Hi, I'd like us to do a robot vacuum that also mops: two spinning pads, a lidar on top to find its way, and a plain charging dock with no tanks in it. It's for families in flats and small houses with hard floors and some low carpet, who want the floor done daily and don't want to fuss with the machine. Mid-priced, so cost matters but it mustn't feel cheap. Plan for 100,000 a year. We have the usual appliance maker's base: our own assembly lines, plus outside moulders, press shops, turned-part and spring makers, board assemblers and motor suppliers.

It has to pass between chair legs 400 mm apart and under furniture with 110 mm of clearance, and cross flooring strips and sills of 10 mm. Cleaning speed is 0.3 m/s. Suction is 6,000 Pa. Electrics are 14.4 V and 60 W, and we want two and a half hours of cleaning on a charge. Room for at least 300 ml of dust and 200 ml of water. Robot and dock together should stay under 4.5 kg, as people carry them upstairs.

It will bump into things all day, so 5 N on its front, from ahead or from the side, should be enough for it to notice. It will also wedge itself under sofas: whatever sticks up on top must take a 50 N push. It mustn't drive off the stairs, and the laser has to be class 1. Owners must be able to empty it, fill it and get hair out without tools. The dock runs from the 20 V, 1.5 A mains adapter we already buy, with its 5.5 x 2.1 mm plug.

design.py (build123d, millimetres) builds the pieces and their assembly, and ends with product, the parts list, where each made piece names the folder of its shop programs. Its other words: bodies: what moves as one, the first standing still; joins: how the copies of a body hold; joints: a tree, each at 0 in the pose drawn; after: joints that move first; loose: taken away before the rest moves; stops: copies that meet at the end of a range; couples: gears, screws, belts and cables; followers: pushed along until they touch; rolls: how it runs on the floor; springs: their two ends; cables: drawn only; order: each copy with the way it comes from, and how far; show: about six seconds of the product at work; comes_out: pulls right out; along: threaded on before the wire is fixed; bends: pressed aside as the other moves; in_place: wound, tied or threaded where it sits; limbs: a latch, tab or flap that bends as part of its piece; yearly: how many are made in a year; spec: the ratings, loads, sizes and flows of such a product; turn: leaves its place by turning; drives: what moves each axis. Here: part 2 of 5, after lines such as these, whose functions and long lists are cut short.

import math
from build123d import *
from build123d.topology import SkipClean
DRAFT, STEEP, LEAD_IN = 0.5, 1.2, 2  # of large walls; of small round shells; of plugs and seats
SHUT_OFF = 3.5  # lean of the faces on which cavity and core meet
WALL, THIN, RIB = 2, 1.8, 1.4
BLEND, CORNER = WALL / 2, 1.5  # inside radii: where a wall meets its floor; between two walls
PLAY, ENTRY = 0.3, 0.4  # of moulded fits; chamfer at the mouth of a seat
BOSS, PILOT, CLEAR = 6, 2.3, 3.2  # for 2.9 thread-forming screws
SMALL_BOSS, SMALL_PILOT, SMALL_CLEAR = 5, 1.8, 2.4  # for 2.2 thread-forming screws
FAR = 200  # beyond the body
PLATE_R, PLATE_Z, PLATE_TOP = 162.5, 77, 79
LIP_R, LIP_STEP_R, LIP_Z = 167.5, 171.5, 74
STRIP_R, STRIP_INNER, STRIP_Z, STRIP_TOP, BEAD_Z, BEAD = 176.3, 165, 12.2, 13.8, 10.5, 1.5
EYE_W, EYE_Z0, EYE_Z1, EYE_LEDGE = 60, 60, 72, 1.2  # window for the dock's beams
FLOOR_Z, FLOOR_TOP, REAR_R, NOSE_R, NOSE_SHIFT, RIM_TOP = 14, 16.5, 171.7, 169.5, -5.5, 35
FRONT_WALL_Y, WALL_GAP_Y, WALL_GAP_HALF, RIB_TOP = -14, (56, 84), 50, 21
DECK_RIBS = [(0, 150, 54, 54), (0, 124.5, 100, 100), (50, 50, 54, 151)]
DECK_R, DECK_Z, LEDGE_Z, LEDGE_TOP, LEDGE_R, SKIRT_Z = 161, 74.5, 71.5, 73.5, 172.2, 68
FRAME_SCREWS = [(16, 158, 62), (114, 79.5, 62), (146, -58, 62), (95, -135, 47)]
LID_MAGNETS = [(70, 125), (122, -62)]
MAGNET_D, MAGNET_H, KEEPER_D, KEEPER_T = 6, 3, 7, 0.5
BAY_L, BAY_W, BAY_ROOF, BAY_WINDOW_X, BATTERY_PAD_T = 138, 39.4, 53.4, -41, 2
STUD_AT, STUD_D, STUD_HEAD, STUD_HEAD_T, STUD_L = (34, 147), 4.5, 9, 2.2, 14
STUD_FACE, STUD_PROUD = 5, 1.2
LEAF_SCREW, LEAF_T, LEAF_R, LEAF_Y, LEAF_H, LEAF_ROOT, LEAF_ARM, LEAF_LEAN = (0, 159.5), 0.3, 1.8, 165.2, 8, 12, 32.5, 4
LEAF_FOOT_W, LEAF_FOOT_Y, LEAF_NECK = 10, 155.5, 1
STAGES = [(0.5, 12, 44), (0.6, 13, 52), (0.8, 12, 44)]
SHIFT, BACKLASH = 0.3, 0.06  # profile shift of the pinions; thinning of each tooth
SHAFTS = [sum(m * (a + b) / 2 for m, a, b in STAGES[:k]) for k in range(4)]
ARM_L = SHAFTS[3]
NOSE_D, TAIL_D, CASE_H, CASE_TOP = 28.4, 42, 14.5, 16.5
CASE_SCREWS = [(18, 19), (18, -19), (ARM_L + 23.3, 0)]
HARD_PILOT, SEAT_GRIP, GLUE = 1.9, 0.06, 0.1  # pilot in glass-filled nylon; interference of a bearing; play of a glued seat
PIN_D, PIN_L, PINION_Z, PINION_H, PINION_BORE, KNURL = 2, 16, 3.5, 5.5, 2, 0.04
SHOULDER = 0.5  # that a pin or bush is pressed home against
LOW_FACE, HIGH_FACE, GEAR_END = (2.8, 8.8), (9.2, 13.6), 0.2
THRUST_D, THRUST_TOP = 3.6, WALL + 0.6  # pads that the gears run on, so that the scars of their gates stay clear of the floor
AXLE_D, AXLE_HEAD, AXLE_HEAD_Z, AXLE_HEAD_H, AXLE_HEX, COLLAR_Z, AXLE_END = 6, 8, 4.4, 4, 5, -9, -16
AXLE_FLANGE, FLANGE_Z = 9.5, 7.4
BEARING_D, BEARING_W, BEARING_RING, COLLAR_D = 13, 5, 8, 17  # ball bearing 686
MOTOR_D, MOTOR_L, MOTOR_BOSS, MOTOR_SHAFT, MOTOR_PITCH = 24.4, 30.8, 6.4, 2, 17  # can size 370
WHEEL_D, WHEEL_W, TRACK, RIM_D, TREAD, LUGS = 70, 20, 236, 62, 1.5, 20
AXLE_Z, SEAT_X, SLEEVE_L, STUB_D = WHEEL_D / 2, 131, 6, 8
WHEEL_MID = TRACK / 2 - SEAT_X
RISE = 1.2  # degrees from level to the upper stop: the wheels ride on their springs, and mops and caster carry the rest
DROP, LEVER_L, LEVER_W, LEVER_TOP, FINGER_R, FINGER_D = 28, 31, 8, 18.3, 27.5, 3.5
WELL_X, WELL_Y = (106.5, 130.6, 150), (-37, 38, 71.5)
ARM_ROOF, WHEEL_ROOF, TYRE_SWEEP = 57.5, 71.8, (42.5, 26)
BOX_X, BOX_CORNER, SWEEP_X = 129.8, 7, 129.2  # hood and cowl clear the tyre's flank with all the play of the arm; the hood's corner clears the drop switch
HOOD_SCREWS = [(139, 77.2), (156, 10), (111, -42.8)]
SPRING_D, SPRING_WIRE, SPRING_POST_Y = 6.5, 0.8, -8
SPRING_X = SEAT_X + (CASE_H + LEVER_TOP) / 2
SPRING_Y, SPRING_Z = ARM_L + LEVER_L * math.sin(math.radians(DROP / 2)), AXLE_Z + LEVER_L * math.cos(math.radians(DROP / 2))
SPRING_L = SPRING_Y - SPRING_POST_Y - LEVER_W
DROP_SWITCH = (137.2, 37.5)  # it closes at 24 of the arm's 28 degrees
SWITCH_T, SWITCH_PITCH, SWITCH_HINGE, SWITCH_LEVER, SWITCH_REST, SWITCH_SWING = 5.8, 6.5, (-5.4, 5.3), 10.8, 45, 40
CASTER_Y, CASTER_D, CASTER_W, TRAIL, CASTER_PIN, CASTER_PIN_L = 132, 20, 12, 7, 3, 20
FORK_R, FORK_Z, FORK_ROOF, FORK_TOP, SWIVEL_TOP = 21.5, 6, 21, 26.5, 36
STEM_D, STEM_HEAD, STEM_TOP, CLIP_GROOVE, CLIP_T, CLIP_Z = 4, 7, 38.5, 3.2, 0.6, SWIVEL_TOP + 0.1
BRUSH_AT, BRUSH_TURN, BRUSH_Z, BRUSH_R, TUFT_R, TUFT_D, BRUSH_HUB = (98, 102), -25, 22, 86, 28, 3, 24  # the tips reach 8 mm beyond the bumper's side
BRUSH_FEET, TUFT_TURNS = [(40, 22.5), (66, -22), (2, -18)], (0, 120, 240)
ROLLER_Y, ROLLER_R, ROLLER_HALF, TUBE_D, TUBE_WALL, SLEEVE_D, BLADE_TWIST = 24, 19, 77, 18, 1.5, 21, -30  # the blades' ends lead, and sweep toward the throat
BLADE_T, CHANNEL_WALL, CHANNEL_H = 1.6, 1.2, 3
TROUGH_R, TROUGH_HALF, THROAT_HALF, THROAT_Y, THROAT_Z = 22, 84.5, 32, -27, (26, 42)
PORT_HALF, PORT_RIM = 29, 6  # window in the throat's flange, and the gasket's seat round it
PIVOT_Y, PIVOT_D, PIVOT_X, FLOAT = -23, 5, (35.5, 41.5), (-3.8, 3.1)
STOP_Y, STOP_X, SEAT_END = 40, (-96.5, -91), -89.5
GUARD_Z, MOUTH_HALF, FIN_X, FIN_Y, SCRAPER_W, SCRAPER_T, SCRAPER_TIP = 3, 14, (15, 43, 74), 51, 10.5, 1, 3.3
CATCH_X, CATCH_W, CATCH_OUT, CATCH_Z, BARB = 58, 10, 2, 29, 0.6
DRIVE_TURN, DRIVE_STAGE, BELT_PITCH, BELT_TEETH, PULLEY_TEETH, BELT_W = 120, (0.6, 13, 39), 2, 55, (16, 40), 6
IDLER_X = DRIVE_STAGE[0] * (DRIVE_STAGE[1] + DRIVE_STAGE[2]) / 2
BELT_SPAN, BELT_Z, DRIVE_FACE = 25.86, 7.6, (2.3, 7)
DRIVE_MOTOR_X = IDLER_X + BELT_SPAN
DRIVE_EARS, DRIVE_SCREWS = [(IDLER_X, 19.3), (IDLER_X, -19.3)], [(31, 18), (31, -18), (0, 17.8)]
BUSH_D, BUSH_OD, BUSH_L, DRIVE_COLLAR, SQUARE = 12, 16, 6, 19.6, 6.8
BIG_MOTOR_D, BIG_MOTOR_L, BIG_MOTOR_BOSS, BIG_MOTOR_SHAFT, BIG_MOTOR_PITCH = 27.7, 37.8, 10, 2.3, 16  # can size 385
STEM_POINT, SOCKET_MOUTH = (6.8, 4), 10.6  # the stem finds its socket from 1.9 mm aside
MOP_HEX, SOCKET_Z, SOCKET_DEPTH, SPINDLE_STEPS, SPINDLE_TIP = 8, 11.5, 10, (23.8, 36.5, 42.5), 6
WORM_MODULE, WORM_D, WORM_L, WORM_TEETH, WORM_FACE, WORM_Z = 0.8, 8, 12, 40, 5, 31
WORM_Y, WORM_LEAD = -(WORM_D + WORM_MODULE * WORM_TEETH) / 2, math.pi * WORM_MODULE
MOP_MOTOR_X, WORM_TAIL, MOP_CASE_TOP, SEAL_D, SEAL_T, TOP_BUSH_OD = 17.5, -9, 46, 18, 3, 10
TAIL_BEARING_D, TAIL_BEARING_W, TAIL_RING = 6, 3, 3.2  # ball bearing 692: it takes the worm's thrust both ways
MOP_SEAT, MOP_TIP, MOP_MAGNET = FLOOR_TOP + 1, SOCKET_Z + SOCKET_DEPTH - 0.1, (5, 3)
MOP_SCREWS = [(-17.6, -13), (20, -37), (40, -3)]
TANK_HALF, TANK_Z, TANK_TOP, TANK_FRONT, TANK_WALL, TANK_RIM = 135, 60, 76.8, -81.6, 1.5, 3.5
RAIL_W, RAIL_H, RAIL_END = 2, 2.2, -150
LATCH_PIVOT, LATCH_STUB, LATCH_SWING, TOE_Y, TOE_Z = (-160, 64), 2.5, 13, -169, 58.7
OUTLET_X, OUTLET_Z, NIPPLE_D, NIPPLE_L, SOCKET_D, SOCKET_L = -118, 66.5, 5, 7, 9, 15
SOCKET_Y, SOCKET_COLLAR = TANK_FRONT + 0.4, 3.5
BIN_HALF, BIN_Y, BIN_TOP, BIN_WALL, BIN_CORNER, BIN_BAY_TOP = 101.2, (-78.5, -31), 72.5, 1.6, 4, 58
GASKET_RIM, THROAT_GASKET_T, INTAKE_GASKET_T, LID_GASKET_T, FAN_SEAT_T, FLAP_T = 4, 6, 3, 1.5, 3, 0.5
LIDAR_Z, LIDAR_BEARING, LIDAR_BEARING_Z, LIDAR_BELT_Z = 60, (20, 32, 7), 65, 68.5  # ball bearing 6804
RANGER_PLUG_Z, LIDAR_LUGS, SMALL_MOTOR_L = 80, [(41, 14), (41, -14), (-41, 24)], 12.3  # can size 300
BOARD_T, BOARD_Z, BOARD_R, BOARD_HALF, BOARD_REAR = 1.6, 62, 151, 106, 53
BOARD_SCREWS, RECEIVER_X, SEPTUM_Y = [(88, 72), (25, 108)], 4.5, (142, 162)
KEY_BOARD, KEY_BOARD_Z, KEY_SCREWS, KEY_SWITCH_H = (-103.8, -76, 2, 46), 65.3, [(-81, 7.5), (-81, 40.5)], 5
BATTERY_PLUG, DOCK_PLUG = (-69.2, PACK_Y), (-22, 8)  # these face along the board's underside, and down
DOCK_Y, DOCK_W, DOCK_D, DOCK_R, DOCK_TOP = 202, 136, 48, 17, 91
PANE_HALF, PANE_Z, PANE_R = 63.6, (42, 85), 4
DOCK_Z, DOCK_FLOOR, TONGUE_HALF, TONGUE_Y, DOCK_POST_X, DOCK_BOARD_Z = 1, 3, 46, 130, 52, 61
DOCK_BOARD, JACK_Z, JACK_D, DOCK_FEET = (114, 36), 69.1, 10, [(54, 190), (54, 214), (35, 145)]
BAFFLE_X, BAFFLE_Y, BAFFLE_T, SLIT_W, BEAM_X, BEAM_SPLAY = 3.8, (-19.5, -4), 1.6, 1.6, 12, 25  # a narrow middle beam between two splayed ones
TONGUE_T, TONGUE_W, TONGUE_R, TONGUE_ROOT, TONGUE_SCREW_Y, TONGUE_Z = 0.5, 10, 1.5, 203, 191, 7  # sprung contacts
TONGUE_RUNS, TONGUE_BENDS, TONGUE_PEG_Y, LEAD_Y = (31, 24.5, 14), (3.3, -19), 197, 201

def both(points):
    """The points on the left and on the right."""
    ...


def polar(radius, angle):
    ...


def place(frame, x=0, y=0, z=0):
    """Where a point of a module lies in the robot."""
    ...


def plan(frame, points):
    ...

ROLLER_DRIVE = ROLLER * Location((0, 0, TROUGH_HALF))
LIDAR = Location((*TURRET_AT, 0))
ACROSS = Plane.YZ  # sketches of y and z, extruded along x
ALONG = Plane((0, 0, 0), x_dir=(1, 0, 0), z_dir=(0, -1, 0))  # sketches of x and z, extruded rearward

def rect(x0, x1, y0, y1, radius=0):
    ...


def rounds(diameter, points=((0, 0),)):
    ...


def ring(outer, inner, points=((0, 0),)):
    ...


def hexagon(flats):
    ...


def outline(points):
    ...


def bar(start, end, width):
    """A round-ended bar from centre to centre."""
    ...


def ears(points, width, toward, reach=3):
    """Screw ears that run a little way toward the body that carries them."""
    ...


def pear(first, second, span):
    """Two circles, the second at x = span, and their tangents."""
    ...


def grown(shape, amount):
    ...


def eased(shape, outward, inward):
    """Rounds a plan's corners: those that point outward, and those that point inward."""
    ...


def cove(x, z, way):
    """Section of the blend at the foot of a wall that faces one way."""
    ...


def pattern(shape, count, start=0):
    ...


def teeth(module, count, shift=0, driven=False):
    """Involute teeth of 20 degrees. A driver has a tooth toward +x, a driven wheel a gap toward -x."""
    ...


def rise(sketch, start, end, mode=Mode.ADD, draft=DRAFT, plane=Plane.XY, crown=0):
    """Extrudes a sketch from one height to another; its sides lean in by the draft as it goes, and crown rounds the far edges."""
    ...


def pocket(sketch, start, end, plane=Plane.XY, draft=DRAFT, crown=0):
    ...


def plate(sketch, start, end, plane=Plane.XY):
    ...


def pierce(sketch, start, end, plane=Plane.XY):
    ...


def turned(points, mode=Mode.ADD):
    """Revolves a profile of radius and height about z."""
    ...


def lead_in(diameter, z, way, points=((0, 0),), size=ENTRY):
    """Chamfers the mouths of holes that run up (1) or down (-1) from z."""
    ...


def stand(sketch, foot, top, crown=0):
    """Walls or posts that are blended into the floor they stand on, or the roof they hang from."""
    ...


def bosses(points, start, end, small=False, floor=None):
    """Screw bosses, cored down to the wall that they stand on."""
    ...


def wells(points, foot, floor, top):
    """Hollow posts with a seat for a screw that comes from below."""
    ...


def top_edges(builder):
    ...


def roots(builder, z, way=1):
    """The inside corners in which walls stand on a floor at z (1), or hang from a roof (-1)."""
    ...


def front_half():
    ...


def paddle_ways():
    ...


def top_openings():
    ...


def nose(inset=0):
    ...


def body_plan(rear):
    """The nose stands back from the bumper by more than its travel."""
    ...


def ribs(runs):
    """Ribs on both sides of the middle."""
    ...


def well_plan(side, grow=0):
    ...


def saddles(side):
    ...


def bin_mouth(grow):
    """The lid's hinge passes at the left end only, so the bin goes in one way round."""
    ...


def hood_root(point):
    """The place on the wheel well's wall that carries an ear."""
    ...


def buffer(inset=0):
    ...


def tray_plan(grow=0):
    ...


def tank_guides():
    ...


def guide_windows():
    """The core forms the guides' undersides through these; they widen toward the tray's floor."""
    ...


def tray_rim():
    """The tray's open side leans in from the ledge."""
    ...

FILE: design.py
def make_top_frame():
    with BuildPart() as tray:
        rise(tray_plan(THIN), LEDGE_Z, TANK_Z - WALL)
        add(tray_rim(), mode=Mode.INTERSECT)
    with BuildPart() as frame:
        plate(body_plan(LEDGE_R), LEDGE_Z, LEDGE_TOP)
        rise(rounds(2 * DECK_R), LEDGE_TOP, PLATE_Z)
        pocket(rounds(2 * (DECK_R - WALL)), LEDGE_Z, DECK_Z, crown=BLEND)
        rise((nose() - nose(WALL)) & (rect(-FAR, FAR, FRONT_WALL_Y, FAR) - rect(-EYE_W / 2, EYE_W / 2, 0, FAR)), LEDGE_Z, SKIRT_Z)
        plate(ribs(DECK_RIBS), DECK_Z, LEDGE_Z + 0.5)
        pierce(paddle_ways() - rounds(2 * PLATE_R), SKIRT_Z, LEDGE_TOP)
        # the bumper's lip bottoms on five ribs as its strip does on the cover
        plate(pattern(rect(DECK_R - 1, FAR, -WALL / 2, WALL / 2), 12) & buffer(STRIP_INNER - LIP_R) & front_half(), LEDGE_TOP, LIP_Z + WALL)
        rise(rect(-RIB / 2 - 0.1, RIB / 2 + 0.1, *SEPTUM_Y), LEDGE_Z, BOARD_Z + BOARD_T + 0.5)  # parts the view of the two receivers
        plate(rect(-RIB / 2 - 0.1, RIB / 2 + 0.1, SEPTUM_Y[0], DECK_R - 1), LEDGE_Z, DECK_Z)
        stand(bin_mouth(WALL + PLAY), DECK_Z, BIN_BAY_TOP + PLAY)
        # tray of the water tank
        add(tray.part)
        rise(tray_plan(THIN) & rounds(2 * DECK_R - 1), DECK_Z, LEDGE_Z)
        pocket(tray_plan(), PLATE_Z, TANK_Z, crown=BLEND)
        plate(tank_guides(), DECK_Z, PLATE_Z)
        rise(bar((0, TANK_FRONT - RAIL_W), (0, RAIL_END + RAIL_W), RAIL_W), TANK_Z, TANK_Z + RAIL_H)  # keeps the tank straight
        add(guide_windows(), mode=Mode.SUBTRACT)
        pierce(rect(-7, 7, TOE_Y - 0.8, TOE_Y + 6), TANK_Z - WALL, TANK_Z)  # catch of the latch
        pierce(rounds(SOCKET_D - 0.2, [(OUTLET_X, OUTLET_Z)]), -TANK_FRONT - 4, -TANK_FRONT, ALONG)
        fork = SOCKET_Y + SOCKET_COLLAR + 0.1  # backs the socket's collar when the tank is pushed in
        rise(rect(OUTLET_X - 7, OUTLET_X + 7, fork, fork + WALL), DECK_Z, OUTLET_Z - 3)
        pierce(bar((OUTLET_X, TANK_Z), (OUTLET_X, OUTLET_Z), SOCKET_D + PLAY), 0.5 - fork, -fork - 3, ALONG)
        # mouth of the bin bay
        pocket(bin_mouth(2 * PLAY), PLATE_Z, TANK_Z - WALL)
        pierce(top_openings(), DECK_Z, PLATE_Z)
        for x, y, foot in FRAME_SCREWS:
            bosses(both([(x, y)]), DECK_Z if y > TANK_FRONT else TANK_Z - WALL, foot)
        bosses(plan(LIDAR, LIDAR_LUGS), DECK_Z, LIDAR_Z + WALL)
        bosses(KEY_SCREWS, DECK_Z, KEY_BOARD_Z + BOARD_T, small=True)
        plate(rounds(MAGNET_D + 3, both(LID_MAGNETS)), DECK_Z, PLATE_Z - MAGNET_H - RIB)
        pierce(rounds(MAGNET_D + GLUE, both(LID_MAGNETS)), PLATE_Z - MAGNET_H, PLATE_Z)
    return frame.part


def strip_section(start, heading, runs, bends, radius, thick):
    """Edge view of a bent strip: straight runs with bends between them; the path is its right-hand face."""
    point, faces = Vector(*start), []
    for run, bend in zip(runs, (*bends, 0)):
        way, left = Vector(*polar(1, heading)), Vector(*polar(1, heading + 90))
        end = point + way * run
        faces.append(outline([tuple(p)[:2] for p in (point, end, end + left * thick, point + left * thick)]))
        if bend:
            centre = end + left * (radius + thick if bend > 0 else -radius)
            first = heading - math.copysign(90, bend)
            fan = [tuple(centre)[:2]] + [tuple(centre + Vector(*polar(3 * (radius + thick), first + bend * k / 2)))[:2] for k in range(3)]
            faces.append(ring(2 * (radius + thick), 2 * radius, [tuple(centre)]) & outline(fan))
            point, heading = centre + Vector(*polar(radius + thick if bend > 0 else radius, first + bend)), heading + bend
    return Sketch() + faces


LEAF_TOP = RIM_TOP - LEAF_R - LEAF_NECK


def make_bumper_leaf():
    """Drawn as fitted; free, its arms lean by 15 degrees, with their tips 6 mm farther forward."""
    with BuildPart() as leaf:
        plate(strip_section((0, LEAF_Y), 0, (LEAF_ROOT, LEAF_ARM), (LEAF_LEAN,), LEAF_R, LEAF_T), LEAF_TOP - LEAF_H, LEAF_TOP)
        mirror(about=Plane.YZ)
        foot = strip_section((LEAF_Y + LEAF_T, LEAF_TOP), 90, (LEAF_NECK, LEAF_Y - LEAF_R - LEAF_FOOT_Y), (90,), LEAF_R, LEAF_T)
        plate(foot, -LEAF_FOOT_W / 2, LEAF_FOOT_W / 2, ACROSS)
        pierce(rounds(SMALL_CLEAR, [LEAF_SCREW]), RIM_TOP, RIM_TOP + LEAF_T)
    return leaf.part


def make_charging_stud():
    with BuildPart() as stud:
        turned([(0, 0), (STUD_FACE / 2, 0), (STUD_HEAD / 2, STUD_PROUD), (STUD_HEAD / 2, STUD_HEAD_T), (STUD_D / 2, STUD_HEAD_T),
                (STUD_D / 2, STUD_L - 0.4), (STUD_D / 2 - 0.4, STUD_L), (0, STUD_L)])
    return stud.part


def make_battery_pad():
    with BuildPart() as pad:
        plate(rect(-30, 30, -10, 10, 2), -BATTERY_PAD_T, 0)
    return pad.part


# Boards
def main_board_plan():
    return rounds(2 * BOARD_R) & rect(-BOARD_HALF, BOARD_HALF, BOARD_REAR, FAR)


def make_main_board():
    with BuildPart() as board:
        plate(main_board_plan() - rounds(CLEAR, both(BOARD_SCREWS)), 0, BOARD_T)
        pierce(rounds(1.7, [(BATTERY_PLUG[0] - 3.2, BATTERY_PLUG[1] + y) for y in (-5, 5)]), 0, BOARD_T)  # pegs of the Nano-Fit socket
    return board.part


def make_key_board():
    with BuildPart() as board:
        plate(rect(*KEY_BOARD) - rounds(SMALL_CLEAR, KEY_SCREWS), 0, BOARD_T)
    return board.part


def make_dock_board():
    length, width = DOCK_BOARD
    with BuildPart() as board:
        plate(rect(-length / 2, length / 2, -width / 2, width / 2, 4) - rounds(CLEAR, both([(DOCK_POST_X, 0)])), 0, BOARD_T)
    return board.part


# Dock
def tower(inset=0):
    return rect(inset - DOCK_W / 2, DOCK_W / 2 - inset, inset - DOCK_D / 2, DOCK_D / 2 - inset, DOCK_R - inset)


def pane(grow=0):
    return rect(-PANE_HALF - grow, PANE_HALF + grow, PANE_Z[0] - grow, PANE_Z[1] + grow, PANE_R + grow)


def pane_flange():
    return rect(2 * PANE_R - PANE_HALF, PANE_HALF - 2 * PANE_R, PANE_Z[0] - 1.5, PANE_Z[1] + 1.5)


def contact_ways():
    return Sketch() + [rect(x - TONGUE_W / 2 - 1.5, x + TONGUE_W / 2 + 1.5, -DOCK_D, 2 * WALL - DOCK_D / 2) for x, _ in both([STUD_AT])]


def make_dock_shell():
    with BuildPart() as shell:
        rise(tower(), DOCK_TOP - WALL, DOCK_FLOOR)
        pocket(tower(WALL), DOCK_TOP - WALL, DOCK_FLOOR)
        pocket(pane(0.3), DOCK_D, DOCK_D / 8, ALONG)
        pierce(rounds(JACK_D, [(0, JACK_Z)]), 0, -DOCK_D, ALONG)  # for the adapter's 5.5 x 2.1 plug
        pocket(contact_ways(), DOCK_FLOOR, TONGUE_Z + 2, draft=SHUT_OFF)
    return shell.part


def make_dock_window():
    with BuildPart() as flange:
        rise(tower(WALL), DOCK_TOP - WALL, DOCK_FLOOR)
        rise(pane_flange(), DOCK_D / 3, DOCK_D, Mode.INTERSECT, plane=ALONG)
    with BuildPart() as window:
        rise(tower(), DOCK_TOP - WALL, DOCK_FLOOR)
        rise(pane(), DOCK_D / 3, DOCK_D, Mode.INTERSECT, plane=ALONG)
        add(flange.part)
        pocket(tower(WALL + 1.2), DOCK_TOP - WALL, DOCK_FLOOR)
    return window.part


def make_dock_cap():
    under = DOCK_TOP - WALL
    with BuildPart() as cap:
        plate(tower(), under, DOCK_TOP)
        chamfer(top_edges(cap), 0.5)
        plate(tower(WALL + PLAY / 2) - tower(WALL + PLAY / 2 + RIB), under, under - 1.5)
        stand(rounds(BOSS, both([(DOCK_POST_X, 0)])), under, DOCK_BOARD_Z + BOARD_T)
        pocket(rounds(PILOT, both([(DOCK_POST_X, 0)])), DOCK_BOARD_Z + BOARD_T, under - WALL)
        channel = rect(-BAFFLE_X, BAFFLE_X, BAFFLE_Y[0] + BAFFLE_T, 0) + rect(-SLIT_W / 2, SLIT_W / 2, -DOCK_D, 0)  # of the middle beam
        stand(rect(-BAFFLE_X - BAFFLE_T, BAFFLE_X + BAFFLE_T, *BAFFLE_Y) - channel, under, DOCK_BOARD_Z + BOARD_T + 0.5)
    return cap.part


def make_dock_base():
    contacts, pegs = (both([(STUD_AT[0], y - DOCK_Y)]) for y in (TONGUE_SCREW_Y, TONGUE_PEG_Y))
    lean = (DOCK_TOP - WALL - DOCK_FLOOR) * math.tan(math.radians(DRAFT))
    with BuildPart() as base:
        tongue = rect(-TONGUE_HALF, TONGUE_HALF, TONGUE_Y - DOCK_Y, 0, 8) - rounds(2 * FORK_R + 3, [(0, CASTER_Y - DOCK_Y)])
        plate(tower(lean) + tongue, DOCK_Z, DOCK_FLOOR)
        plate(tower(lean + WALL + PLAY / 2) - tower(lean + WALL + PLAY / 2 + RIB), DOCK_FLOOR, DOCK_FLOOR + 2.5)
        wells(both([(DOCK_POST_X, 0)]), DOCK_Z, DOCK_FLOOR, DOCK_BOARD_Z)
        bosses(contacts, DOCK_FLOOR, TONGUE_Z, small=True, floor=DOCK_Z + 0.9)
        rise(rounds(3.2, pegs), DOCK_FLOOR, TONGUE_Z)
        plate(rounds(1.8, pegs), TONGUE_Z, TONGUE_Z + 1.5)  # keeps the contact from turning
    return base.part


def make_dock_contact():
    with BuildPart() as contact:
        section = strip_section((0, 0), 0, TONGUE_RUNS, TONGUE_BENDS, TONGUE_R, TONGUE_T)
        plate(section, -TONGUE_W / 2, TONGUE_W / 2, ALONG)
        pierce(rounds(SMALL_CLEAR, [(TONGUE_ROOT - TONGUE_SCREW_Y, 0)]) + rounds(2, [(TONGUE_ROOT - TONGUE_PEG_Y, 0)]), 0, TONGUE_T)
    return contact.part


# Spur train
def make_pinion():
    module, count, _ = STAGES[0]
    with BuildPart() as pinion:
        plate(teeth(module, count, SHIFT), 0, PINION_H)
        pierce(rounds(PINION_BORE), 0, PINION_H)
    return pinion.part


def spur_wheel(stage, z0, z1, hub, web):
    """A driven wheel with its rim, and a web between two heights."""
    module, _, count = stage
    plate(teeth(module, count, -SHIFT, driven=True), z0, z1)
    for start, end in ((z0, web[0]), (z1, web[1])):
        if start != end:
            pocket(ring(module * (count - 9), hub), start, end)


def make_first_gear():
    with BuildPart() as gear:
        spur_wheel(STAGES[0], 4.8, 8.4, 8, (6.2, 8.4))
        plate(teeth(*STAGES[1][:2], SHIFT), 8.4, CASE_H - GEAR_END)
        plate(rounds(7), THRUST_TOP + GEAR_END, 4.8)
        pierce(rounds(PIN_D + 0.15), 0, CASE_H)
    return gear.part


def make_second_gear():
    with BuildPart() as gear:
        spur_wheel(STAGES[1], *HIGH_FACE, 6, (HIGH_FACE[0], HIGH_FACE[0] + WALL))
        plate(teeth(*STAGES[2][:2], SHIFT), THRUST_TOP + GEAR_END, HIGH_FACE[0])
        plate(rounds(5), HIGH_FACE[1], CASE_H - GEAR_END)
        pierce(rounds(PIN_D + 0.15), 0, CASE_H)
    return gear.part


def make_output_gear():
    with BuildPart() as gear:
        spur_wheel(STAGES[2], *LOW_FACE, 13, (LOW_FACE[0] + WALL, LOW_FACE[1] - WALL))
        plate(rounds(BEARING_RING), WALL, LOW_FACE[0])
        pierce(rounds(AXLE_FLANGE + PLAY), FLANGE_Z, LOW_FACE[1])
        pierce(hexagon(AXLE_HEAD - 0.05), AXLE_HEAD_Z, FLANGE_Z)
        pierce(rounds(AXLE_D - 0.05), WALL, AXLE_HEAD_Z)
        lead_in(AXLE_HEAD, FLANGE_Z, -1, size=0.7)
        lead_in(AXLE_D, AXLE_HEAD_Z, -1, size=0.2)
    return gear.part


def make_axle():
    with BuildPart() as axle:
        plate(rounds(AXLE_FLANGE), FLANGE_Z, AXLE_HEAD_Z + AXLE_HEAD_H)
        plate(hexagon(AXLE_HEAD), AXLE_HEAD_Z, FLANGE_Z)
        plate(rounds(AXLE_D), COLLAR_Z, AXLE_HEAD_Z)
        plate(hexagon(AXLE_HEX), AXLE_END, COLLAR_Z)
        pierce(rounds(3), AXLE_END, AXLE_END + 8)  # M3
        pierce(rounds(2.5), AXLE_END, AXLE_END + 10)
    return axle.part


def case_plan(inset=0):
    return pear(NOSE_D - 2 * inset, TAIL_D - 2 * inset, ARM_L)


def on_axis(point):
    """The nearest place on the line of a gear train's shafts."""
    return min(max(point[0], 0), ARM_L), 0


def pin_seats(points):
    plate(rounds(THRUST_D, points), WALL, THRUST_TOP)
    pierce(rounds(PIN_D, points), SHOULDER, THRUST_TOP)
    pierce(rounds(PIN_D - 0.8, points), 0, SHOULDER)


def gear_case(case):
    """The tub that holds the spur train, with the collar for the axle's two bearings."""
    axle = [(ARM_L, 0)]
    rise(case_plan() + ears(CASE_SCREWS, SMALL_BOSS, on_axis), 0, CASE_H, draft=STEEP)
    pocket(case_plan(THIN), CASE_H, WALL, draft=STEEP, crown=BLEND)
    pocket(rounds(HARD_PILOT, CASE_SCREWS), CASE_H, RIB)
    rise(rounds(COLLAR_D, axle), 0, COLLAR_Z)
    fillet(roots(case, 0, -1), BLEND)
    for z in (COLLAR_Z, WALL - BEARING_W):
        pierce(rounds(BEARING_D - SEAT_GRIP, axle), z, z + BEARING_W)
    pierce(rounds(BEARING_D - 2, axle), COLLAR_Z, WALL)
    for z, way in ((COLLAR_Z, 1), (WALL, -1)):
        lead_in(BEARING_D, z, way, axle)
    pin_seats([(x, 0) for x in SHAFTS[1:3]])


def gear_cover():
    plate(case_plan() + ears(CASE_SCREWS, SMALL_BOSS, on_axis), CASE_H, CASE_TOP)
    pierce(rounds(SMALL_CLEAR, CASE_SCREWS) + rounds(PIN_D + 0.05, [(x, 0) for x in SHAFTS[1:3]]), CASE_H, CASE_TOP)
    lead_in(PIN_D, CASE_H, 1, [(x, 0) for x in SHAFTS[1:3]], 0.6)


def motor_holes(boss=MOTOR_BOSS, pitch=MOTOR_PITCH, screw=2.8, x=0):
    return rounds(boss + 0.1, [(x, 0)]) + rounds(screw, [(x, pitch / 2), (x, -pitch / 2)])


# Wheel modules
def make_arm_case():
    with BuildPart() as case:
        gear_case(case)
        rise(ring(NOSE_D, MOTOR_D + PLAY), 0, -SLEEVE_L)  # inner trunnion, round the motor
        pierce(motor_holes(), 0, WALL)
    return case.part


def make_arm_cover(side):
    toward = -side * (90 + DROP / 2)  # the lever stands up, leaning forward by half of its swing
    tip = polar(LEVER_L, toward)
    with BuildPart() as cover:
        gear_cover()
        plate(bar((0, 0), tip, LEVER_W), CASE_H, LEVER_TOP)
        pierce(rounds(3, [tip]), CASE_H, LEVER_TOP)
        rise(rounds(FINGER_D, [polar(FINGER_R, toward)]), CASE_H, 7)  # trips the drop switch
        plate(rounds(STUB_D + 4), CASE_TOP, WELL_X[2] - SEAT_X - 0.4)
        rise(rounds(STUB_D), LEVER_TOP, WELL_X[2] + 2.5 - SEAT_X)
        pocket(rounds(STUB_D - 3.6), WELL_X[2] + 2.5 - SEAT_X, CASE_TOP)
    return cover.part


def spring_post(side):
    return rect(side * (SPRING_X - 1.8), side * (SPRING_X + 1.8), SPRING_POST_Y - 6, SPRING_POST_Y + LEVER_W / 2 + 0.1)


def wheel_box(side, grow=0):
    with BuildSketch() as box:
        add(rect(side * (WELL_X[0] - grow), side * (BOX_X + grow), WELL_Y[0] - grow, WELL_Y[1] + grow))
        *corners, by_switch = box.vertices().sort_by(lambda corner: side * corner.X + corner.Y)
        fillet(corners, CORNER + grow)
        fillet(box.vertices().sort_by_distance(by_switch)[0], BOX_CORNER + grow)
    return box.sketch

def make_hood(side):
    screws = [(side * x, y) for x, y in HOOD_SCREWS]
    roof, lean = ARM_ROOF + THIN, math.radians(DROP / 2)
    stop = ARM_L - (roof - AXLE_Z) * math.tan(lean) - LEVER_W / 2 / math.cos(lean)
    with BuildPart() as hood:
        rise(well_plan(side, THIN), AXLE_Z, roof, crown=THIN)
        rise(wheel_box(side, THIN), AXLE_Z, WHEEL_ROOF + RIB, crown=BLEND + RIB)
        plate(ears(screws, BOSS + 1, hood_root), AXLE_Z, AXLE_Z + WALL)
        pocket(well_plan(side), AXLE_Z, ARM_ROOF, crown=BLEND)
        pocket(wheel_box(side), AXLE_Z, WHEEL_ROOF, crown=BLEND)
        pierce(rounds(CLEAR, screws), AXLE_Z, AXLE_Z + WALL)
        saddles(side)
        plate(rect(side * (SEAT_X + 1), side * (SEAT_X + CASE_TOP), -1, 1), ARM_ROOF, AXLE_Z + TAIL_D / 2 + polar(ARM_L, RISE)[1])  # upper stop
        slot = rect(side * (SEAT_X + CASE_H - 0.7), side * (WELL_X[2] - 0.3), stop, 62) + rect(side * (SEAT_X + 6), side * (SEAT_X + CASE_TOP + 0.6), 47.3, 68.5)
        pierce(slot + rect(side * (SEAT_X + CASE_H - 0.7), side * (WELL_X[2] - 0.3), 60, 68.5), ARM_ROOF - BLEND, roof)
        rise(spring_post(side), roof, SPRING_Z + 4, draft=SHUT_OFF)
        wall = side * (BOX_X + THIN - (roof + 3 * BLEND - AXLE_Z) * math.tan(math.radians(DRAFT)))
        plate(cove(wall, roof, side), -WELL_Y[0] - CORNER, BOX_CORNER - WELL_Y[1], ALONG)
        pocket(rect(side * (SPRING_X - 2.2), side * (SPRING_X + 2.2), SPRING_POST_Y - 1.5, SPRING_POST_Y + 1.5), ARM_ROOF - BLEND, SPRING_Z + 1.5)  # eye of the spring
        plate(rounds(2 - GLUE, [(side * DROP_SWITCH[0] + way * SWITCH_PITCH / 2, DROP_SWITCH[1]) for way in (-1, 1)]), roof, roof + 3)
    return hood.part


def make_wheel():
    half = WHEEL_W / 2
    with BuildPart() as wheel:
        for end in (WHEEL_MID - half, WHEEL_MID + half):
            rise(ring(RIM_D, RIM_D - 2 * WALL), WHEEL_MID, end, draft=STEEP)
        plate(rounds(RIM_D - WALL), WHEEL_MID - 1, WHEEL_MID + 1)
        fillet(roots(wheel, WHEEL_MID + 1) + roots(wheel, WHEEL_MID - 1, -1), BLEND)
        rise(pattern(rect(7, RIM_D / 2 - 1, -RIB / 2, RIB / 2), 6), WHEEL_MID - 1, WHEEL_MID - half + 2)
        plate(rounds(10), AXLE_END, WHEEL_MID + 1)
        plate(rounds(BEARING_RING + 0.2), WHEEL_MID + 1, COLLAR_Z)
        pierce(hexagon(AXLE_HEX + 0.05), AXLE_END, COLLAR_Z)
        lead_in(AXLE_HEX, COLLAR_Z, -1, size=0.7)
    return wheel.part


def make_tyre():
    pitch = 360 / LUGS
    lug = rounds(WHEEL_D) & outline([(0, 0), polar(WHEEL_D, -pitch / 3), polar(WHEEL_D, pitch / 3)])
    with BuildPart() as tyre:
        for way, start in ((-1, 0), (1, pitch / 2)):  # two rows of lugs, staggered
            plate(rounds(WHEEL_D - 2 * TREAD) + pattern(lug, LUGS, start), WHEEL_MID, WHEEL_MID + way * WHEEL_W / 2)
        for way in (-1, 1):
            pocket(rounds(RIM_D), WHEEL_MID, WHEEL_MID + way * WHEEL_W / 2, draft=STEEP)
    return tyre.part


def coil(diameter, wire, length):
    with BuildPart() as spring:
        plate(ring(diameter, diameter - 2 * wire), 0, length)
    return spring.part


def make_wheel_spring():
    return coil(SPRING_D, SPRING_WIRE, SPRING_L)


# Caster
def fork_slot(grow=0):
    return rect(-CASTER_W / 2 - PLAY - grow, CASTER_W / 2 + PLAY + grow, -TRAIL - CASTER_D / 2 - 1 - grow, CASTER_D / 2 - TRAIL + 1 + grow, 1 + grow)


def make_caster_fork():
    bowl = [(0, FORK_Z), (13, FORK_Z), (FORK_R - 0.2, 13), (FORK_R, FORK_ROOF + THIN), (0, FORK_ROOF + THIN)]
    cheek = CASTER_W / 2 + PLAY + THIN
    with BuildPart() as hollow:
        turned([(0, FORK_Z + THIN), (12.3, FORK_Z + THIN), (FORK_R - 2, 13.8), (FORK_R - THIN, FORK_TOP), (0, FORK_TOP)])
        pocket(rect(-cheek, cheek, -FAR, CASTER_D / 2 - TRAIL + 1 + THIN, 2.8) + rect(-CASTER_PIN_L / 2, CASTER_PIN_L / 2, -TRAIL - 2.8, -TRAIL + 2.8), FORK_Z, FORK_ROOF + THIN)
    with BuildPart() as fork:
        turned(bowl)
        add(hollow.part, mode=Mode.SUBTRACT)
        pocket(fork_slot(), FORK_Z, FORK_ROOF)
        rise(rounds(STEM_D + 2 * WALL), FORK_ROOF + THIN, FORK_TOP)
        pierce(rounds(STEM_D - 0.08), FORK_ROOF, FORK_TOP)
        pierce(rounds(CASTER_PIN, [(-TRAIL, CASTER_D / 2)]), -FORK_R, FORK_R, ACROSS)
    return fork.part


def make_caster_roller():
    r, half = CASTER_D / 2, CASTER_W / 2
    with BuildPart() as roller:
        with BuildSketch(Plane.XZ):
            with BuildLine():
                ThreePointArc((r - 1.2, -half), (r, 0), (r - 1.2, half))
                Polyline((r - 1.2, half), (CASTER_PIN / 2 + 0.1, half), (CASTER_PIN / 2 + 0.1, -half), (r - 1.2, -half))
            make_face()
        revolve(axis=Axis.Z)
        for way in (-1, 1):
            pocket(ring(CASTER_D - 5.4, CASTER_PIN + 3.6), way * half, way, crown=BLEND)
    return roller.part


def make_caster_stem():
    r = STEM_D / 2
    with BuildPart() as stem:
        turned([(0, FORK_ROOF - 1), (STEM_HEAD / 2, FORK_ROOF - 1), (STEM_HEAD / 2, FORK_ROOF), (r, FORK_ROOF), (r, STEM_TOP - 0.3), (r - 0.3, STEM_TOP), (0, STEM_TOP)])
        pierce(ring(STEM_D + 1, CLIP_GROOVE), CLIP_Z, CLIP_Z + CLIP_T + 0.05)
    return stem.part


# Side brush
def make_brush_case():
    with BuildPart() as case:
        plate(ears(BRUSH_FEET, SMALL_BOSS + 0.5, on_axis), 0, WALL)
        gear_case(case)
        pierce(rounds(SMALL_CLEAR, BRUSH_FEET), 0, WALL)
    return case.part


def make_brush_cover():
    with BuildPart() as cover:
        gear_cover()
        pierce(motor_holes(), CASE_H, CASE_TOP)
    return cover.part


def make_side_brush():
    """Its soft, closed hub grips the axle's hexagon, and is pulled off by hand."""
    tufts = [polar(TUFT_R, angle) for angle in TUFT_TURNS]
    with BuildPart() as brush:
        plate(rounds(BRUSH_HUB) + pattern(bar((8, 0), (TUFT_R, 0), TUFT_D + 3), 3), AXLE_END, AXLE_END + 2.5)
        rise(ring(BRUSH_HUB, BRUSH_HUB - 2 * RIB), AXLE_END + 2.5, COLLAR_Z + 0.5)  # keeps hair from the bearing
        rise(rounds(BEARING_RING + 0.3), AXLE_END + 2.5, COLLAR_Z)
        fillet(roots(brush, AXLE_END + 2.5).filter_by(lambda edge: edge.radius < BRUSH_HUB / 2 - 1), BLEND)
        turned([(0, AXLE_END - RIB), (4, AXLE_END - RIB), (BRUSH_HUB / 2 - 1, AXLE_END), (0, AXLE_END)])
        pierce(hexagon(AXLE_HEX - 0.2) + rounds(TUFT_D + GLUE, tufts), AXLE_END, COLLAR_Z)
        pierce(rounds(1), AXLE_END - RIB, AXLE_END + 1)  # lets the air out
        lead_in(AXLE_HEX, COLLAR_Z, -1, size=0.7)
    return brush.part


def make_tuft():
    with BuildPart() as tuft:
        plate(rounds(TUFT_D, [(TUFT_R, 0)]), AXLE_END - 2, AXLE_END + 2.5)
        with BuildSketch(Plane.YZ.offset(TUFT_R - 1)):
            with Locations((0, AXLE_END - 1.3)):
                Rectangle(TUFT_D - 1, 2)
        with BuildSketch(Plane.YZ.offset(BRUSH_R)):
            with Locations((0, 0.5 - BRUSH_Z)):
                Rectangle(7, 1)
        loft()
    return tuft.part


# Roller
def chevron(section):
    return [Solid.extrude_linear_with_rotation(face, (0, 0, 0), (0, 0, way * ROLLER_HALF), way * BLADE_TWIST) for face in section.faces() for way in (-1, 1)]


def blade(inner):
    return ring(2 * ROLLER_R, inner) & rect(0, FAR, -BLADE_T / 2, BLADE_T / 2)


def channel():
    """Two lips that hold a bristle strip by its back."""
    half = (BLADE_T + GLUE) / 2
    return (ring(SLEEVE_D + 2 * CHANNEL_H, SLEEVE_D - 1) & rect(0, FAR, -half - CHANNEL_WALL, half + CHANNEL_WALL)) - rect(0, FAR, -half, half)


def make_roller_sleeve():
    with BuildPart() as sleeve:
        plate(ring(SLEEVE_D, TUBE_D - 0.4), -ROLLER_HALF, ROLLER_HALF)
        with PolarLocations(0, 3):
            add(chevron(blade(SLEEVE_D - 1)))
        with PolarLocations(0, 3, 60):
            add(chevron(channel()))
    return sleeve.part


def make_bristle_strip():
    with BuildPart() as strip:
        add(chevron(blade(SLEEVE_D)))
    return strip.part


def make_roller_tube():
    with BuildPart() as tube:
        plate(ring(TUBE_D, TUBE_D - 2 * TUBE_WALL), -ROLLER_HALF, ROLLER_HALF)
    return tube.part


def roller_end():
    """A flange with a hollow plug for the tube; it lies toward +z."""
    plug = TUBE_D - 2 * TUBE_WALL - GLUE
    plate(rounds(SLEEVE_D + 5), ROLLER_HALF, ROLLER_HALF + WALL)
    rise(rounds(plug), ROLLER_HALF, ROLLER_HALF - 9)
    pocket(rounds(plug - 2 * THIN), ROLLER_HALF - 9, ROLLER_HALF, crown=BLEND)


def make_roller_drive_end():
    with BuildPart() as end:
        roller_end()
        rise(rect(-SQUARE / 2, SQUARE / 2, -SQUARE / 2, SQUARE / 2, 0.8), ROLLER_HALF + WALL, TROUGH_HALF + 3)
        pocket(rounds(3.4), TROUGH_HALF + 3, ROLLER_HALF + WALL)
    return end.part


IDLE_SEAT = WALL - TROUGH_HALF - 0.2  # inner face of the idle bearing


def make_roller_idle_end():
    with BuildPart() as end:
        roller_end()
        rise(rounds(BEARING_RING), ROLLER_HALF + WALL, -IDLE_SEAT)
        rise(rounds(AXLE_D - GLUE / 2), -IDLE_SEAT, BEARING_W - IDLE_SEAT)
        pocket(rounds(3), BEARING_W - IDLE_SEAT, ROLLER_HALF + WALL)
    return end.part


def lying(section, x0, x1, start, end, draft=DRAFT):
    """A section along x; its ends have draft from one height to another."""
    with BuildPart() as beam:
        plate(section, -FAR, FAR, ACROSS)
        rise(rect(x0, x1, -FAR, FAR), start, end, Mode.INTERSECT, draft)
    return beam.part


def end_seats(upper):
    """Half seats for the idle bearing and for the collar of the drive."""
    axis, crown = [(ROLLER_Y, ROLLER_R)], ROLLER_R + (BEARING_D if upper else -BEARING_D)
    add(lying(rounds(BEARING_D + 2 * THIN, axis), SEAT_END, 1 - TROUGH_HALF, ROLLER_R, crown))
    add(lying(rounds(BEARING_D, axis), IDLE_SEAT - BEARING_W - 0.15, -ROLLER_HALF, ROLLER_R, crown), mode=Mode.SUBTRACT)
    pierce(rounds(DRIVE_COLLAR + 0.2, axis), ROLLER_HALF, TROUGH_HALF + 1, ACROSS)


def catches(start, end):
    """Plan of the guard's four catches, from one distance beyond the trough to another."""
    return Sketch() + [rect(x - CATCH_W / 2, x + CATCH_W / 2, ROLLER_Y + way * (TROUGH_R + start), ROLLER_Y + way * (TROUGH_R + end))
                       for x in (-CATCH_X, CATCH_X) for way in (-1, 1)]


def throat(grow=0):
    return rect(-THROAT_HALF - grow, THROAT_HALF + grow, THROAT_Y + WALL - grow / 2, ROLLER_Y - 6 + grow)


def port(grow=0):
    return rect(-PORT_HALF - grow, PORT_HALF + grow, THROAT_Z[0] - grow, THROAT_Z[1] - WALL + grow, 2)


def trough(inset, low, high, section):
    return lying(section, inset - TROUGH_HALF, TROUGH_HALF - inset, low, high)


def blended(room):
    """Half of the roller's room with its corners rounded, all but those of its open side."""
    return room.fillet(BLEND, room.edges().filter_by(lambda edge: abs(edge.center().Z - ROLLER_R) > WALL + 1))


def tongue_plan():
    """The ramp's end stands in the cradle's throat, and narrows upward."""
    return rect(PLAY - THROAT_HALF, THROAT_HALF - PLAY, RAMP_HEAD - PLAY, 0)


DRIVE_BOSSES = [place(ROLLER_DRIVE, x, y)[1:] for x, y in DRIVE_EARS]


def make_cradle():
    axis, top = [(ROLLER_Y, ROLLER_R)], 2 * TROUGH_R
    with BuildPart() as cradle:
        add(trough(0, ROLLER_R, top, rounds(2 * TROUGH_R, axis)))
        rise(throat(WALL), ROLLER_R, THROAT_Z[1] + WALL)
        rise(rect(-PORT_HALF - PORT_RIM, PORT_HALF + PORT_RIM, THROAT_Y, THROAT_Y + WALL), ROLLER_R, THROAT_Z[1] - WALL + PORT_RIM)  # flange behind the whole gasket
        rear = ROLLER_Y - TROUGH_R
        rise(catches(-3, CATCH_OUT) + rect(-CATCH_X, CATCH_X, rear - CATCH_OUT, rear + 3), ROLLER_R, CATCH_Z)  # the rear ledge braces the throat
        for y, z in DRIVE_BOSSES:
            add(lying(bar((y, 0), (y, z), SMALL_BOSS) + bar(axis[0], (y, z), SMALL_BOSS), TROUGH_HALF - 9.5, TROUGH_HALF, ROLLER_R, top + SMALL_BOSS))
        add(blended(trough(WALL, ROLLER_R, top, rounds(2 * (TROUGH_R - THIN), axis))), mode=Mode.SUBTRACT)
        pocket(eased(throat(), CORNER, CORNER), ROLLER_R, THROAT_Z[1], crown=BLEND)
        pierce(port(), -THROAT_Y - 2 * WALL, -THROAT_Y, ALONG)
        pierce(rounds(SMALL_PILOT, DRIVE_BOSSES), TROUGH_HALF - 8, TROUGH_HALF, ACROSS)
        end_seats(True)
        for side in (-1, 1):
            plate(rounds(PIVOT_D, [(PIVOT_Y, ROLLER_R)]), side * (THROAT_HALF + PLAY), side * (PIVOT_X[1] - PLAY), ACROSS)
        plate(rounds(PIVOT_D, [(STOP_Y, ROLLER_R)]) & rect(-FAR, FAR, ROLLER_R, FAR), 1 - TROUGH_HALF, -TROUGH_HALF - 1, ACROSS)
        plate(rounds(PIVOT_D, [(STOP_Y, ROLLER_R)]), -TROUGH_HALF - PLAY, STOP_X[0] + 2 * PLAY, ACROSS)
    return cradle.part


RAMP_FOOT, RAMP_HEAD = ROLLER_Y - MOUTH_HALF - 1, THROAT_Y + WALL + 2 * PLAY
RAMP_SLOPE = (THROAT_Z[0] - GUARD_Z - WALL) / (RAMP_FOOT - RAMP_HEAD)
SCRAPER = Location((0, RAMP_FOOT, GUARD_Z), (-math.degrees(math.atan(RAMP_SLOPE)), 0, 0))


def slope_z(reach, lift=0):
    """Height of the guard's sloping underside, so far before or behind the roller's axis."""
    return GUARD_Z + lift + (reach + RAMP_FOOT - ROLLER_Y) * RAMP_SLOPE


def guard_section(inset):
    r, lift, lean = TROUGH_R - inset, WALL * (inset > 0), 0.2
    half = [(r, ROLLER_R + lift), (r - lean, slope_z(r - lean, lift)), (ROLLER_Y - RAMP_FOOT + (inset - lift) / RAMP_SLOPE, GUARD_Z + inset)]
    return outline([(ROLLER_Y + y, z) for y, z in half] + [(ROLLER_Y - y, z) for y, z in half[::-1]])


def ramp(lift):
    """Side view of all that lies above the ramp from the floor to the bin, or above a line under it."""
    return outline([(RAMP_HEAD, THROAT_Z[0] + lift), (RAMP_FOOT, GUARD_Z + WALL + lift), (RAMP_FOOT, FAR), (RAMP_HEAD, FAR)])


def make_roller_guard():
    low = rect(-FAR, FAR, 0, ROLLER_R)
    with BuildPart() as guard:
        add(trough(0, ROLLER_R, GUARD_Z, guard_section(0)))
        add(trough(TROUGH_HALF - THROAT_HALF - WALL, ROLLER_R, GUARD_Z, ramp(-WALL) & low))
        root = ROLLER_Y + TROUGH_R - 1
        fin = outline([(root, slope_z(root - ROLLER_Y)), (FIN_Y, slope_z(FIN_Y - ROLLER_Y)), (FIN_Y, ROLLER_R), (root, ROLLER_R)])
        for x, _ in both([(x, 0) for x in FIN_X]):  # fins carry the slope on, up to the bottom cover
            add(lying(fin, x - RIB / 2, x + RIB / 2, ROLLER_R, GUARD_Z))
        add(blended(trough(WALL, ROLLER_R + WALL, GUARD_Z, guard_section(THIN))), mode=Mode.SUBTRACT)
        add(trough(TROUGH_HALF - THROAT_HALF + PLAY, ROLLER_R, GUARD_Z, ramp(0) & low), mode=Mode.SUBTRACT)
        with BuildPart():
            plate(ramp(-WALL) - ramp(0), -FAR, FAR, ACROSS)
            rise(tongue_plan(), ROLLER_R, THROAT_Z[0], Mode.INTERSECT, SHUT_OFF)
        pierce(rect(-ROLLER_HALF - 3, ROLLER_HALF + 3, ROLLER_Y - MOUTH_HALF, ROLLER_Y + MOUTH_HALF, 1), GUARD_Z, GUARD_Z + THIN)
        end_seats(False)
        plate(grown(catches(1, CATCH_OUT - 0.4), WALL) - rect(-FAR, FAR, ROLLER_Y - TROUGH_R + 1, ROLLER_Y + TROUGH_R - 1), ROLLER_R - WALL, ROLLER_R)
        pierce(catches(CATCH_OUT - BARB - 0.7, CATCH_OUT + 0.2), ROLLER_R - WALL, ROLLER_R)
        for way in (-1, 1):  # sprung arms; their barbs are ramped both ways, so that a firm pull frees the guard
            hook = [(0.2, ROLLER_R - WALL), (1.6, ROLLER_R - WALL), (1.4, CATCH_Z + 3.4), (0.4, CATCH_Z + 3.4), (-BARB, CATCH_Z + 0.9), (-BARB, CATCH_Z + 0.55), (0.08, CATCH_Z - 0.13)]
            for x in (-CATCH_X, CATCH_X):
                add(lying(outline([(ROLLER_Y + way * (TROUGH_R + CATCH_OUT + y), z) for y, z in hook]), x - CATCH_W / 2, x + CATCH_W / 2, ROLLER_R - WALL, CATCH_Z + 4, SHUT_OFF))
    return guard.part


def make_scraper():
    """A lip behind the roller's mouth, down to the floor."""
    with BuildPart() as lip:
        plate(rect(-ROLLER_HALF - 3, ROLLER_HALF + 3, SCRAPER_TIP - SCRAPER_W, SCRAPER_TIP, 1), -SCRAPER_T, 0)
    return lip.part


def drive_plan(inset=0):
    return pear(30 - 2 * inset, 32.4 - 2 * inset, IDLER_X) + Location((IDLER_X, 0, 0)) * pear(32.4 - 2 * inset, 28 - 2 * inset, BELT_SPAN)


def make_drive_case():
    with BuildPart() as case:
        plate(ears(DRIVE_EARS, SMALL_BOSS + 0.5, on_axis), 0, WALL)
        rise(drive_plan() + ears(DRIVE_SCREWS, SMALL_BOSS, on_axis), 0, CASE_H, draft=STEEP)
        pocket(drive_plan(THIN), CASE_H, WALL, draft=STEEP, crown=BLEND)
        pocket(rounds(HARD_PILOT, DRIVE_SCREWS), CASE_H, RIB)
        rise(rounds(DRIVE_COLLAR), 0, WALL - BUSH_L - SHOULDER)
        pierce(rounds(BUSH_OD - SEAT_GRIP), WALL - BUSH_L, WALL)
        pierce(rounds(BUSH_OD - 2), WALL - BUSH_L - SHOULDER, WALL - BUSH_L)
        lead_in(BUSH_OD, WALL, -1)
        pin_seats([(IDLER_X, 0)])
        pierce(motor_holes(BIG_MOTOR_BOSS, BIG_MOTOR_PITCH, x=DRIVE_MOTOR_X) + rounds(SMALL_CLEAR, DRIVE_EARS), 0, WALL)
    return case.part


def make_drive_cover():
    with BuildPart() as cover:
        plate(drive_plan() + ears(DRIVE_SCREWS, SMALL_BOSS, on_axis), CASE_H, CASE_TOP)
        rise(rounds(3), CASE_H, DRIVE_FACE[1] + GEAR_END)  # keeps the roller gear in its bush
        pierce(rounds(SMALL_CLEAR, DRIVE_SCREWS) + rounds(PIN_D + 0.05, [(IDLER_X, 0)]), CASE_H, CASE_TOP)
        lead_in(PIN_D, CASE_H, 1, [(IDLER_X, 0)], 0.6)
    return cover.part


def make_roller_gear():
    with BuildPart() as gear:
        spur_wheel(DRIVE_STAGE, *DRIVE_FACE, BUSH_D, (DRIVE_FACE[0], DRIVE_FACE[0] + WALL))
        plate(rounds(BUSH_D - PLAY), WALL - BUSH_L, DRIVE_FACE[0])  # damp and warm, the nylon grows by 0.2
        pocket(rect(-SQUARE / 2 - 0.2, SQUARE / 2 + 0.2, -SQUARE / 2 - 0.2, SQUARE / 2 + 0.2, 0.8), WALL - BUSH_L, DRIVE_FACE[1] - WALL)
    return gear.part


def pulley_teeth(count, start):
    """Grooves for the round-tooth belt of 2 mm pitch."""
    r = count * BELT_PITCH / 2 / math.pi - 0.254
    return rounds(2 * r) - pattern(outline([(r + 0.2, 0.8), (r - 0.5, 0.56), (r - 0.78, 0.25), (r - 0.78, -0.25), (r - 0.5, -0.56), (r + 0.2, -0.8)]), count, start)


def belt_point(s, height):
    """The point s along the belt from the top of the idler, outside its pitch line by height."""
    big, small = (count * BELT_PITCH / 2 / math.pi for count in PULLEY_TEETH[::-1])
    lean = math.asin((big - small) / BELT_SPAN)
    run, wrap = BELT_SPAN * math.cos(lean), small * (math.pi - 2 * lean)
    if s < run:
        return (big + height) * math.sin(lean) + s * math.cos(lean), (big + height) * math.cos(lean) - s * math.sin(lean)
    if s < run + wrap:
        x, y = polar(small + height, math.degrees(math.pi / 2 - lean - (s - run) / small))
        return BELT_SPAN + x, y
    if s < 2 * run + wrap:
        x, y = belt_point(2 * run + wrap - s - 1e-9, height)
        return x, -y
    return polar(big + height, math.degrees(lean - math.pi / 2 - (s - 2 * run - wrap) / big))


def belt_phase(tooth, centre):
    x, y = belt_point((tooth + 0.5) * BELT_PITCH, 0)
    return math.degrees(math.atan2(y, x - centre))


def make_roller_belt():
    tooth = [(-0.68, 0), (-0.48, 0.47), (-0.22, 0.7), (0.22, 0.7), (0.48, 0.47), (0.68, 0)]
    inside = [belt_point((k + 0.5) * BELT_PITCH + u, -0.24 - depth) for k in range(BELT_TEETH) for u, depth in tooth]
    with BuildPart() as belt:
        plate(pear(*(count * BELT_PITCH / math.pi + 0.75 for count in PULLEY_TEETH[::-1]), BELT_SPAN) - outline(inside), BELT_Z, BELT_Z + BELT_W)
    return belt.part


def make_idler():
    low, high = BELT_Z - GEAR_END, CASE_H - GEAR_END
    with BuildPart() as idler:
        plate(pulley_teeth(PULLEY_TEETH[1], belt_phase(44, 0)), low, high)
        pocket(ring(19, 6), high, low + WALL)
        plate(Rot(0, 0, 180) * teeth(*DRIVE_STAGE[:2], SHIFT), THRUST_TOP + GEAR_END, low)
        pierce(rounds(PIN_D + 0.15), 0, CASE_H)
    return idler.part


def make_motor_pulley():
    with BuildPart() as pulley:
        plate(pulley_teeth(PULLEY_TEETH[0], belt_phase(15, BELT_SPAN)), BELT_Z - GEAR_END, CASE_H - 0.5)
        plate(rounds(12.5), BELT_Z - GEAR_END - 1, BELT_Z - GEAR_END)
        plate(rounds(6), 3.5, BELT_Z - 1)
        pierce(rounds(BIG_MOTOR_SHAFT - 0.04), 0, CASE_H)
    return pulley.part


def make_throat_gasket():
    with BuildPart() as gasket:
        plate(port(PORT_RIM - PLAY) - port(), 0, THROAT_GASKET_T)
    return gasket.part


# Mops
def make_worm():
    flank, root, tip = math.tan(math.radians(20)), WORM_D / 2 - 1.25 * WORM_MODULE, WORM_D / 2 + WORM_MODULE
    half = lambda r: WORM_LEAD / 4 + BACKLASH / 2 + (r - WORM_D / 2) * flank
    section = Plane.XZ * outline([(root, -half(root)), (tip + 0.2, -half(tip + 0.2)), (tip + 0.2, half(tip + 0.2)), (root, half(root))])
    with BuildPart() as worm:
        Cylinder(tip, WORM_L)
        with BuildLine(mode=Mode.PRIVATE) as path:
            Helix(WORM_LEAD, WORM_LEAD, WORM_D / 2)
        groove = sweep(section, path.line, is_frenet=True, mode=Mode.PRIVATE)
        for turn in range(-3, 3):
            add(groove.moved(Location((0, 0, turn * WORM_LEAD))), mode=Mode.SUBTRACT)
        pierce(rounds(PINION_BORE), -WORM_L, WORM_L)
    return worm.part


def make_worm_wheel(toothed=True):
    pitch_r, z0, z1 = WORM_MODULE * WORM_TEETH / 2, WORM_Z - WORM_FACE / 2, WORM_Z + WORM_FACE / 2
    twist = math.degrees(WORM_FACE * WORM_MODULE / WORM_D / pitch_r)
    with BuildPart() as wheel:
        if toothed:
            section = (Location((0, 0, z0), (0, 0, -twist / 2)) * teeth(WORM_MODULE, WORM_TEETH)).face()
            add(Solid.extrude_linear_with_rotation(section, (0, 0, z0), (0, 0, WORM_FACE), twist))
        else:
            for end in (z0, z1):
                rise(rounds(2 * (pitch_r + WORM_MODULE)), WORM_Z, end)
        for start, way in ((z0, -1), (z1, 1)):
            pocket(ring(2 * pitch_r - 6.5, 13), start, WORM_Z + way, crown=BLEND)
        rise(rounds(13), z0, SPINDLE_STEPS[0])
        rise(rounds(13), z1, SPINDLE_STEPS[1] + PLAY)
        for end in (SPINDLE_STEPS[0], SPINDLE_STEPS[1] + PLAY):  # it grips over the wheel's width and opens toward both ends
            rise(hexagon(MOP_HEX - 0.06), WORM_Z, end, Mode.SUBTRACT, -DRAFT)
    return wheel.part


def make_spindle():
    shoulder, neck, top = SPINDLE_STEPS
    with BuildPart() as spindle:
        plate(rounds(BUSH_D - 0.05), SOCKET_Z, shoulder)
        plate(hexagon(MOP_HEX), shoulder, neck)
        plate(rounds(SPINDLE_TIP - 0.05), neck, top)
        chamfer(top_edges(spindle), 0.4)
        pierce(hexagon(MOP_HEX + 0.2), SOCKET_Z, SOCKET_Z + SOCKET_DEPTH)
        lead_in(MOP_HEX, SOCKET_Z, 1, size=(SOCKET_MOUTH - MOP_HEX) / 2)
    return spindle.part


def mop_rooms(grow=0):
    """Plans of the wheel's, the worm's and the motor's room."""
    half = MOTOR_D / 2 + PLAY + grow
    return [rounds(WORM_MODULE * (WORM_TEETH + 2) + 1.4 + 2 * grow), rect(WORM_TAIL + RIB - (TAIL_BEARING_W + 2 * RIB) * (grow > 0), MOP_MOTOR_X - THIN + grow, WORM_Y - 5.6 - grow, -7),
            rect(MOP_MOTOR_X - 0.12 - grow, MOP_MOTOR_X + MOTOR_L + PLAY + grow, WORM_Y - half, WORM_Y + half)]


def mop_notches():
    """Diameter of the openings for the motor's leads and the worm's tail, and the faces of the walls that they pass."""
    rear, front = MOP_MOTOR_X + MOTOR_L + PLAY, WORM_TAIL - TAIL_BEARING_W
    return [(MOTOR_D - 5, rear, rear + THIN), (TAIL_BEARING_D - 1.4, front - RIB, front)]


def mop_ears():
    return ears(MOP_SCREWS, SMALL_BOSS, lambda p: (p[0], WORM_Y) if p[0] > 0 else (0, 0))


def mop_half(end):
    """Half of the case, from the worm's axis to its floor or roof."""
    inner, axis = end + math.copysign(THIN, WORM_Z - end), [(WORM_Y, WORM_Z)]
    wheel, worm, motor = mop_rooms()
    rise(eased(Sketch() + mop_rooms(THIN), CORNER + THIN, CORNER), WORM_Z, end, draft=STEEP, crown=BLEND + THIN)
    pocket(eased(wheel + worm, CORNER, CORNER), WORM_Z, inner, draft=STEEP, crown=BLEND)
    pocket(eased(motor, CORNER, CORNER), WORM_Z, inner, crown=BLEND)
    for x in (MOP_MOTOR_X + 6, MOP_MOTOR_X + 22):  # saddles that carry the can
        rise(rect(x, x + THIN, WORM_Y - MOTOR_D / 2 - 1, WORM_Y + MOTOR_D / 2 + 1), inner, WORM_Z)
    pierce(rounds(MOTOR_D, axis), MOP_MOTOR_X, MOP_MOTOR_X + MOTOR_L, ACROSS)
    for diameter, x0, x1 in mop_notches():
        pierce(rounds(diameter, axis), x0 - PLAY, x1 + PLAY, ACROSS)
    pierce(rounds(MOTOR_BOSS + 0.1, axis), MOP_MOTOR_X - 3, MOP_MOTOR_X + 1, ACROSS)
    # seat of the tail bearing between two shoulders, cored from outside
    tail = WORM_TAIL - TAIL_BEARING_W
    pierce(rounds(TAIL_BEARING_D, axis), tail, WORM_TAIL, ACROSS)
    pierce(rounds(TAIL_BEARING_D - 1.4, axis), WORM_TAIL, WORM_TAIL + 2 * RIB, ACROSS)
    pocket(rect(tail + 0.4, WORM_TAIL - 0.2, WORM_Y - 5.2, WORM_Y + 4), end, WORM_Z + math.copysign(TAIL_BEARING_D / 2 + THIN, end - WORM_Z))


def make_mop_case():
    with BuildPart() as case:
        rise(mop_ears(), WORM_Z, FLOOR_TOP)
        mop_half(FLOOR_TOP)
        for end in (FLOOR_TOP, WORM_Z):
            pocket(rounds(HARD_PILOT, MOP_SCREWS), end, FLOOR_TOP + 6)
        plate(rounds(SEAL_D + 2 * THIN), FLOOR_TOP - SEAL_T, FLOOR_TOP)
        rise(rounds(BUSH_OD + 2 * THIN), MOP_SEAT, MOP_SEAT + BUSH_L)
        fillet(roots(case, FLOOR_TOP + THIN).filter_by(lambda edge: edge.is_closed), BLEND)
        pierce(rounds(SEAL_D - PLAY), FLOOR_TOP - SEAL_T, FLOOR_TOP)
        pierce(rounds(BUSH_OD - SEAT_GRIP), MOP_SEAT, MOP_SEAT + BUSH_L)
        pierce(rounds(BUSH_D + 1), FLOOR_TOP, MOP_SEAT)
        lead_in(BUSH_OD, MOP_SEAT + BUSH_L, -1)
        lead_in(SEAL_D - PLAY, FLOOR_TOP - SEAL_T, 1)
    return case.part


MOP_BUSH_Z = SPINDLE_STEPS[1] + 0.5
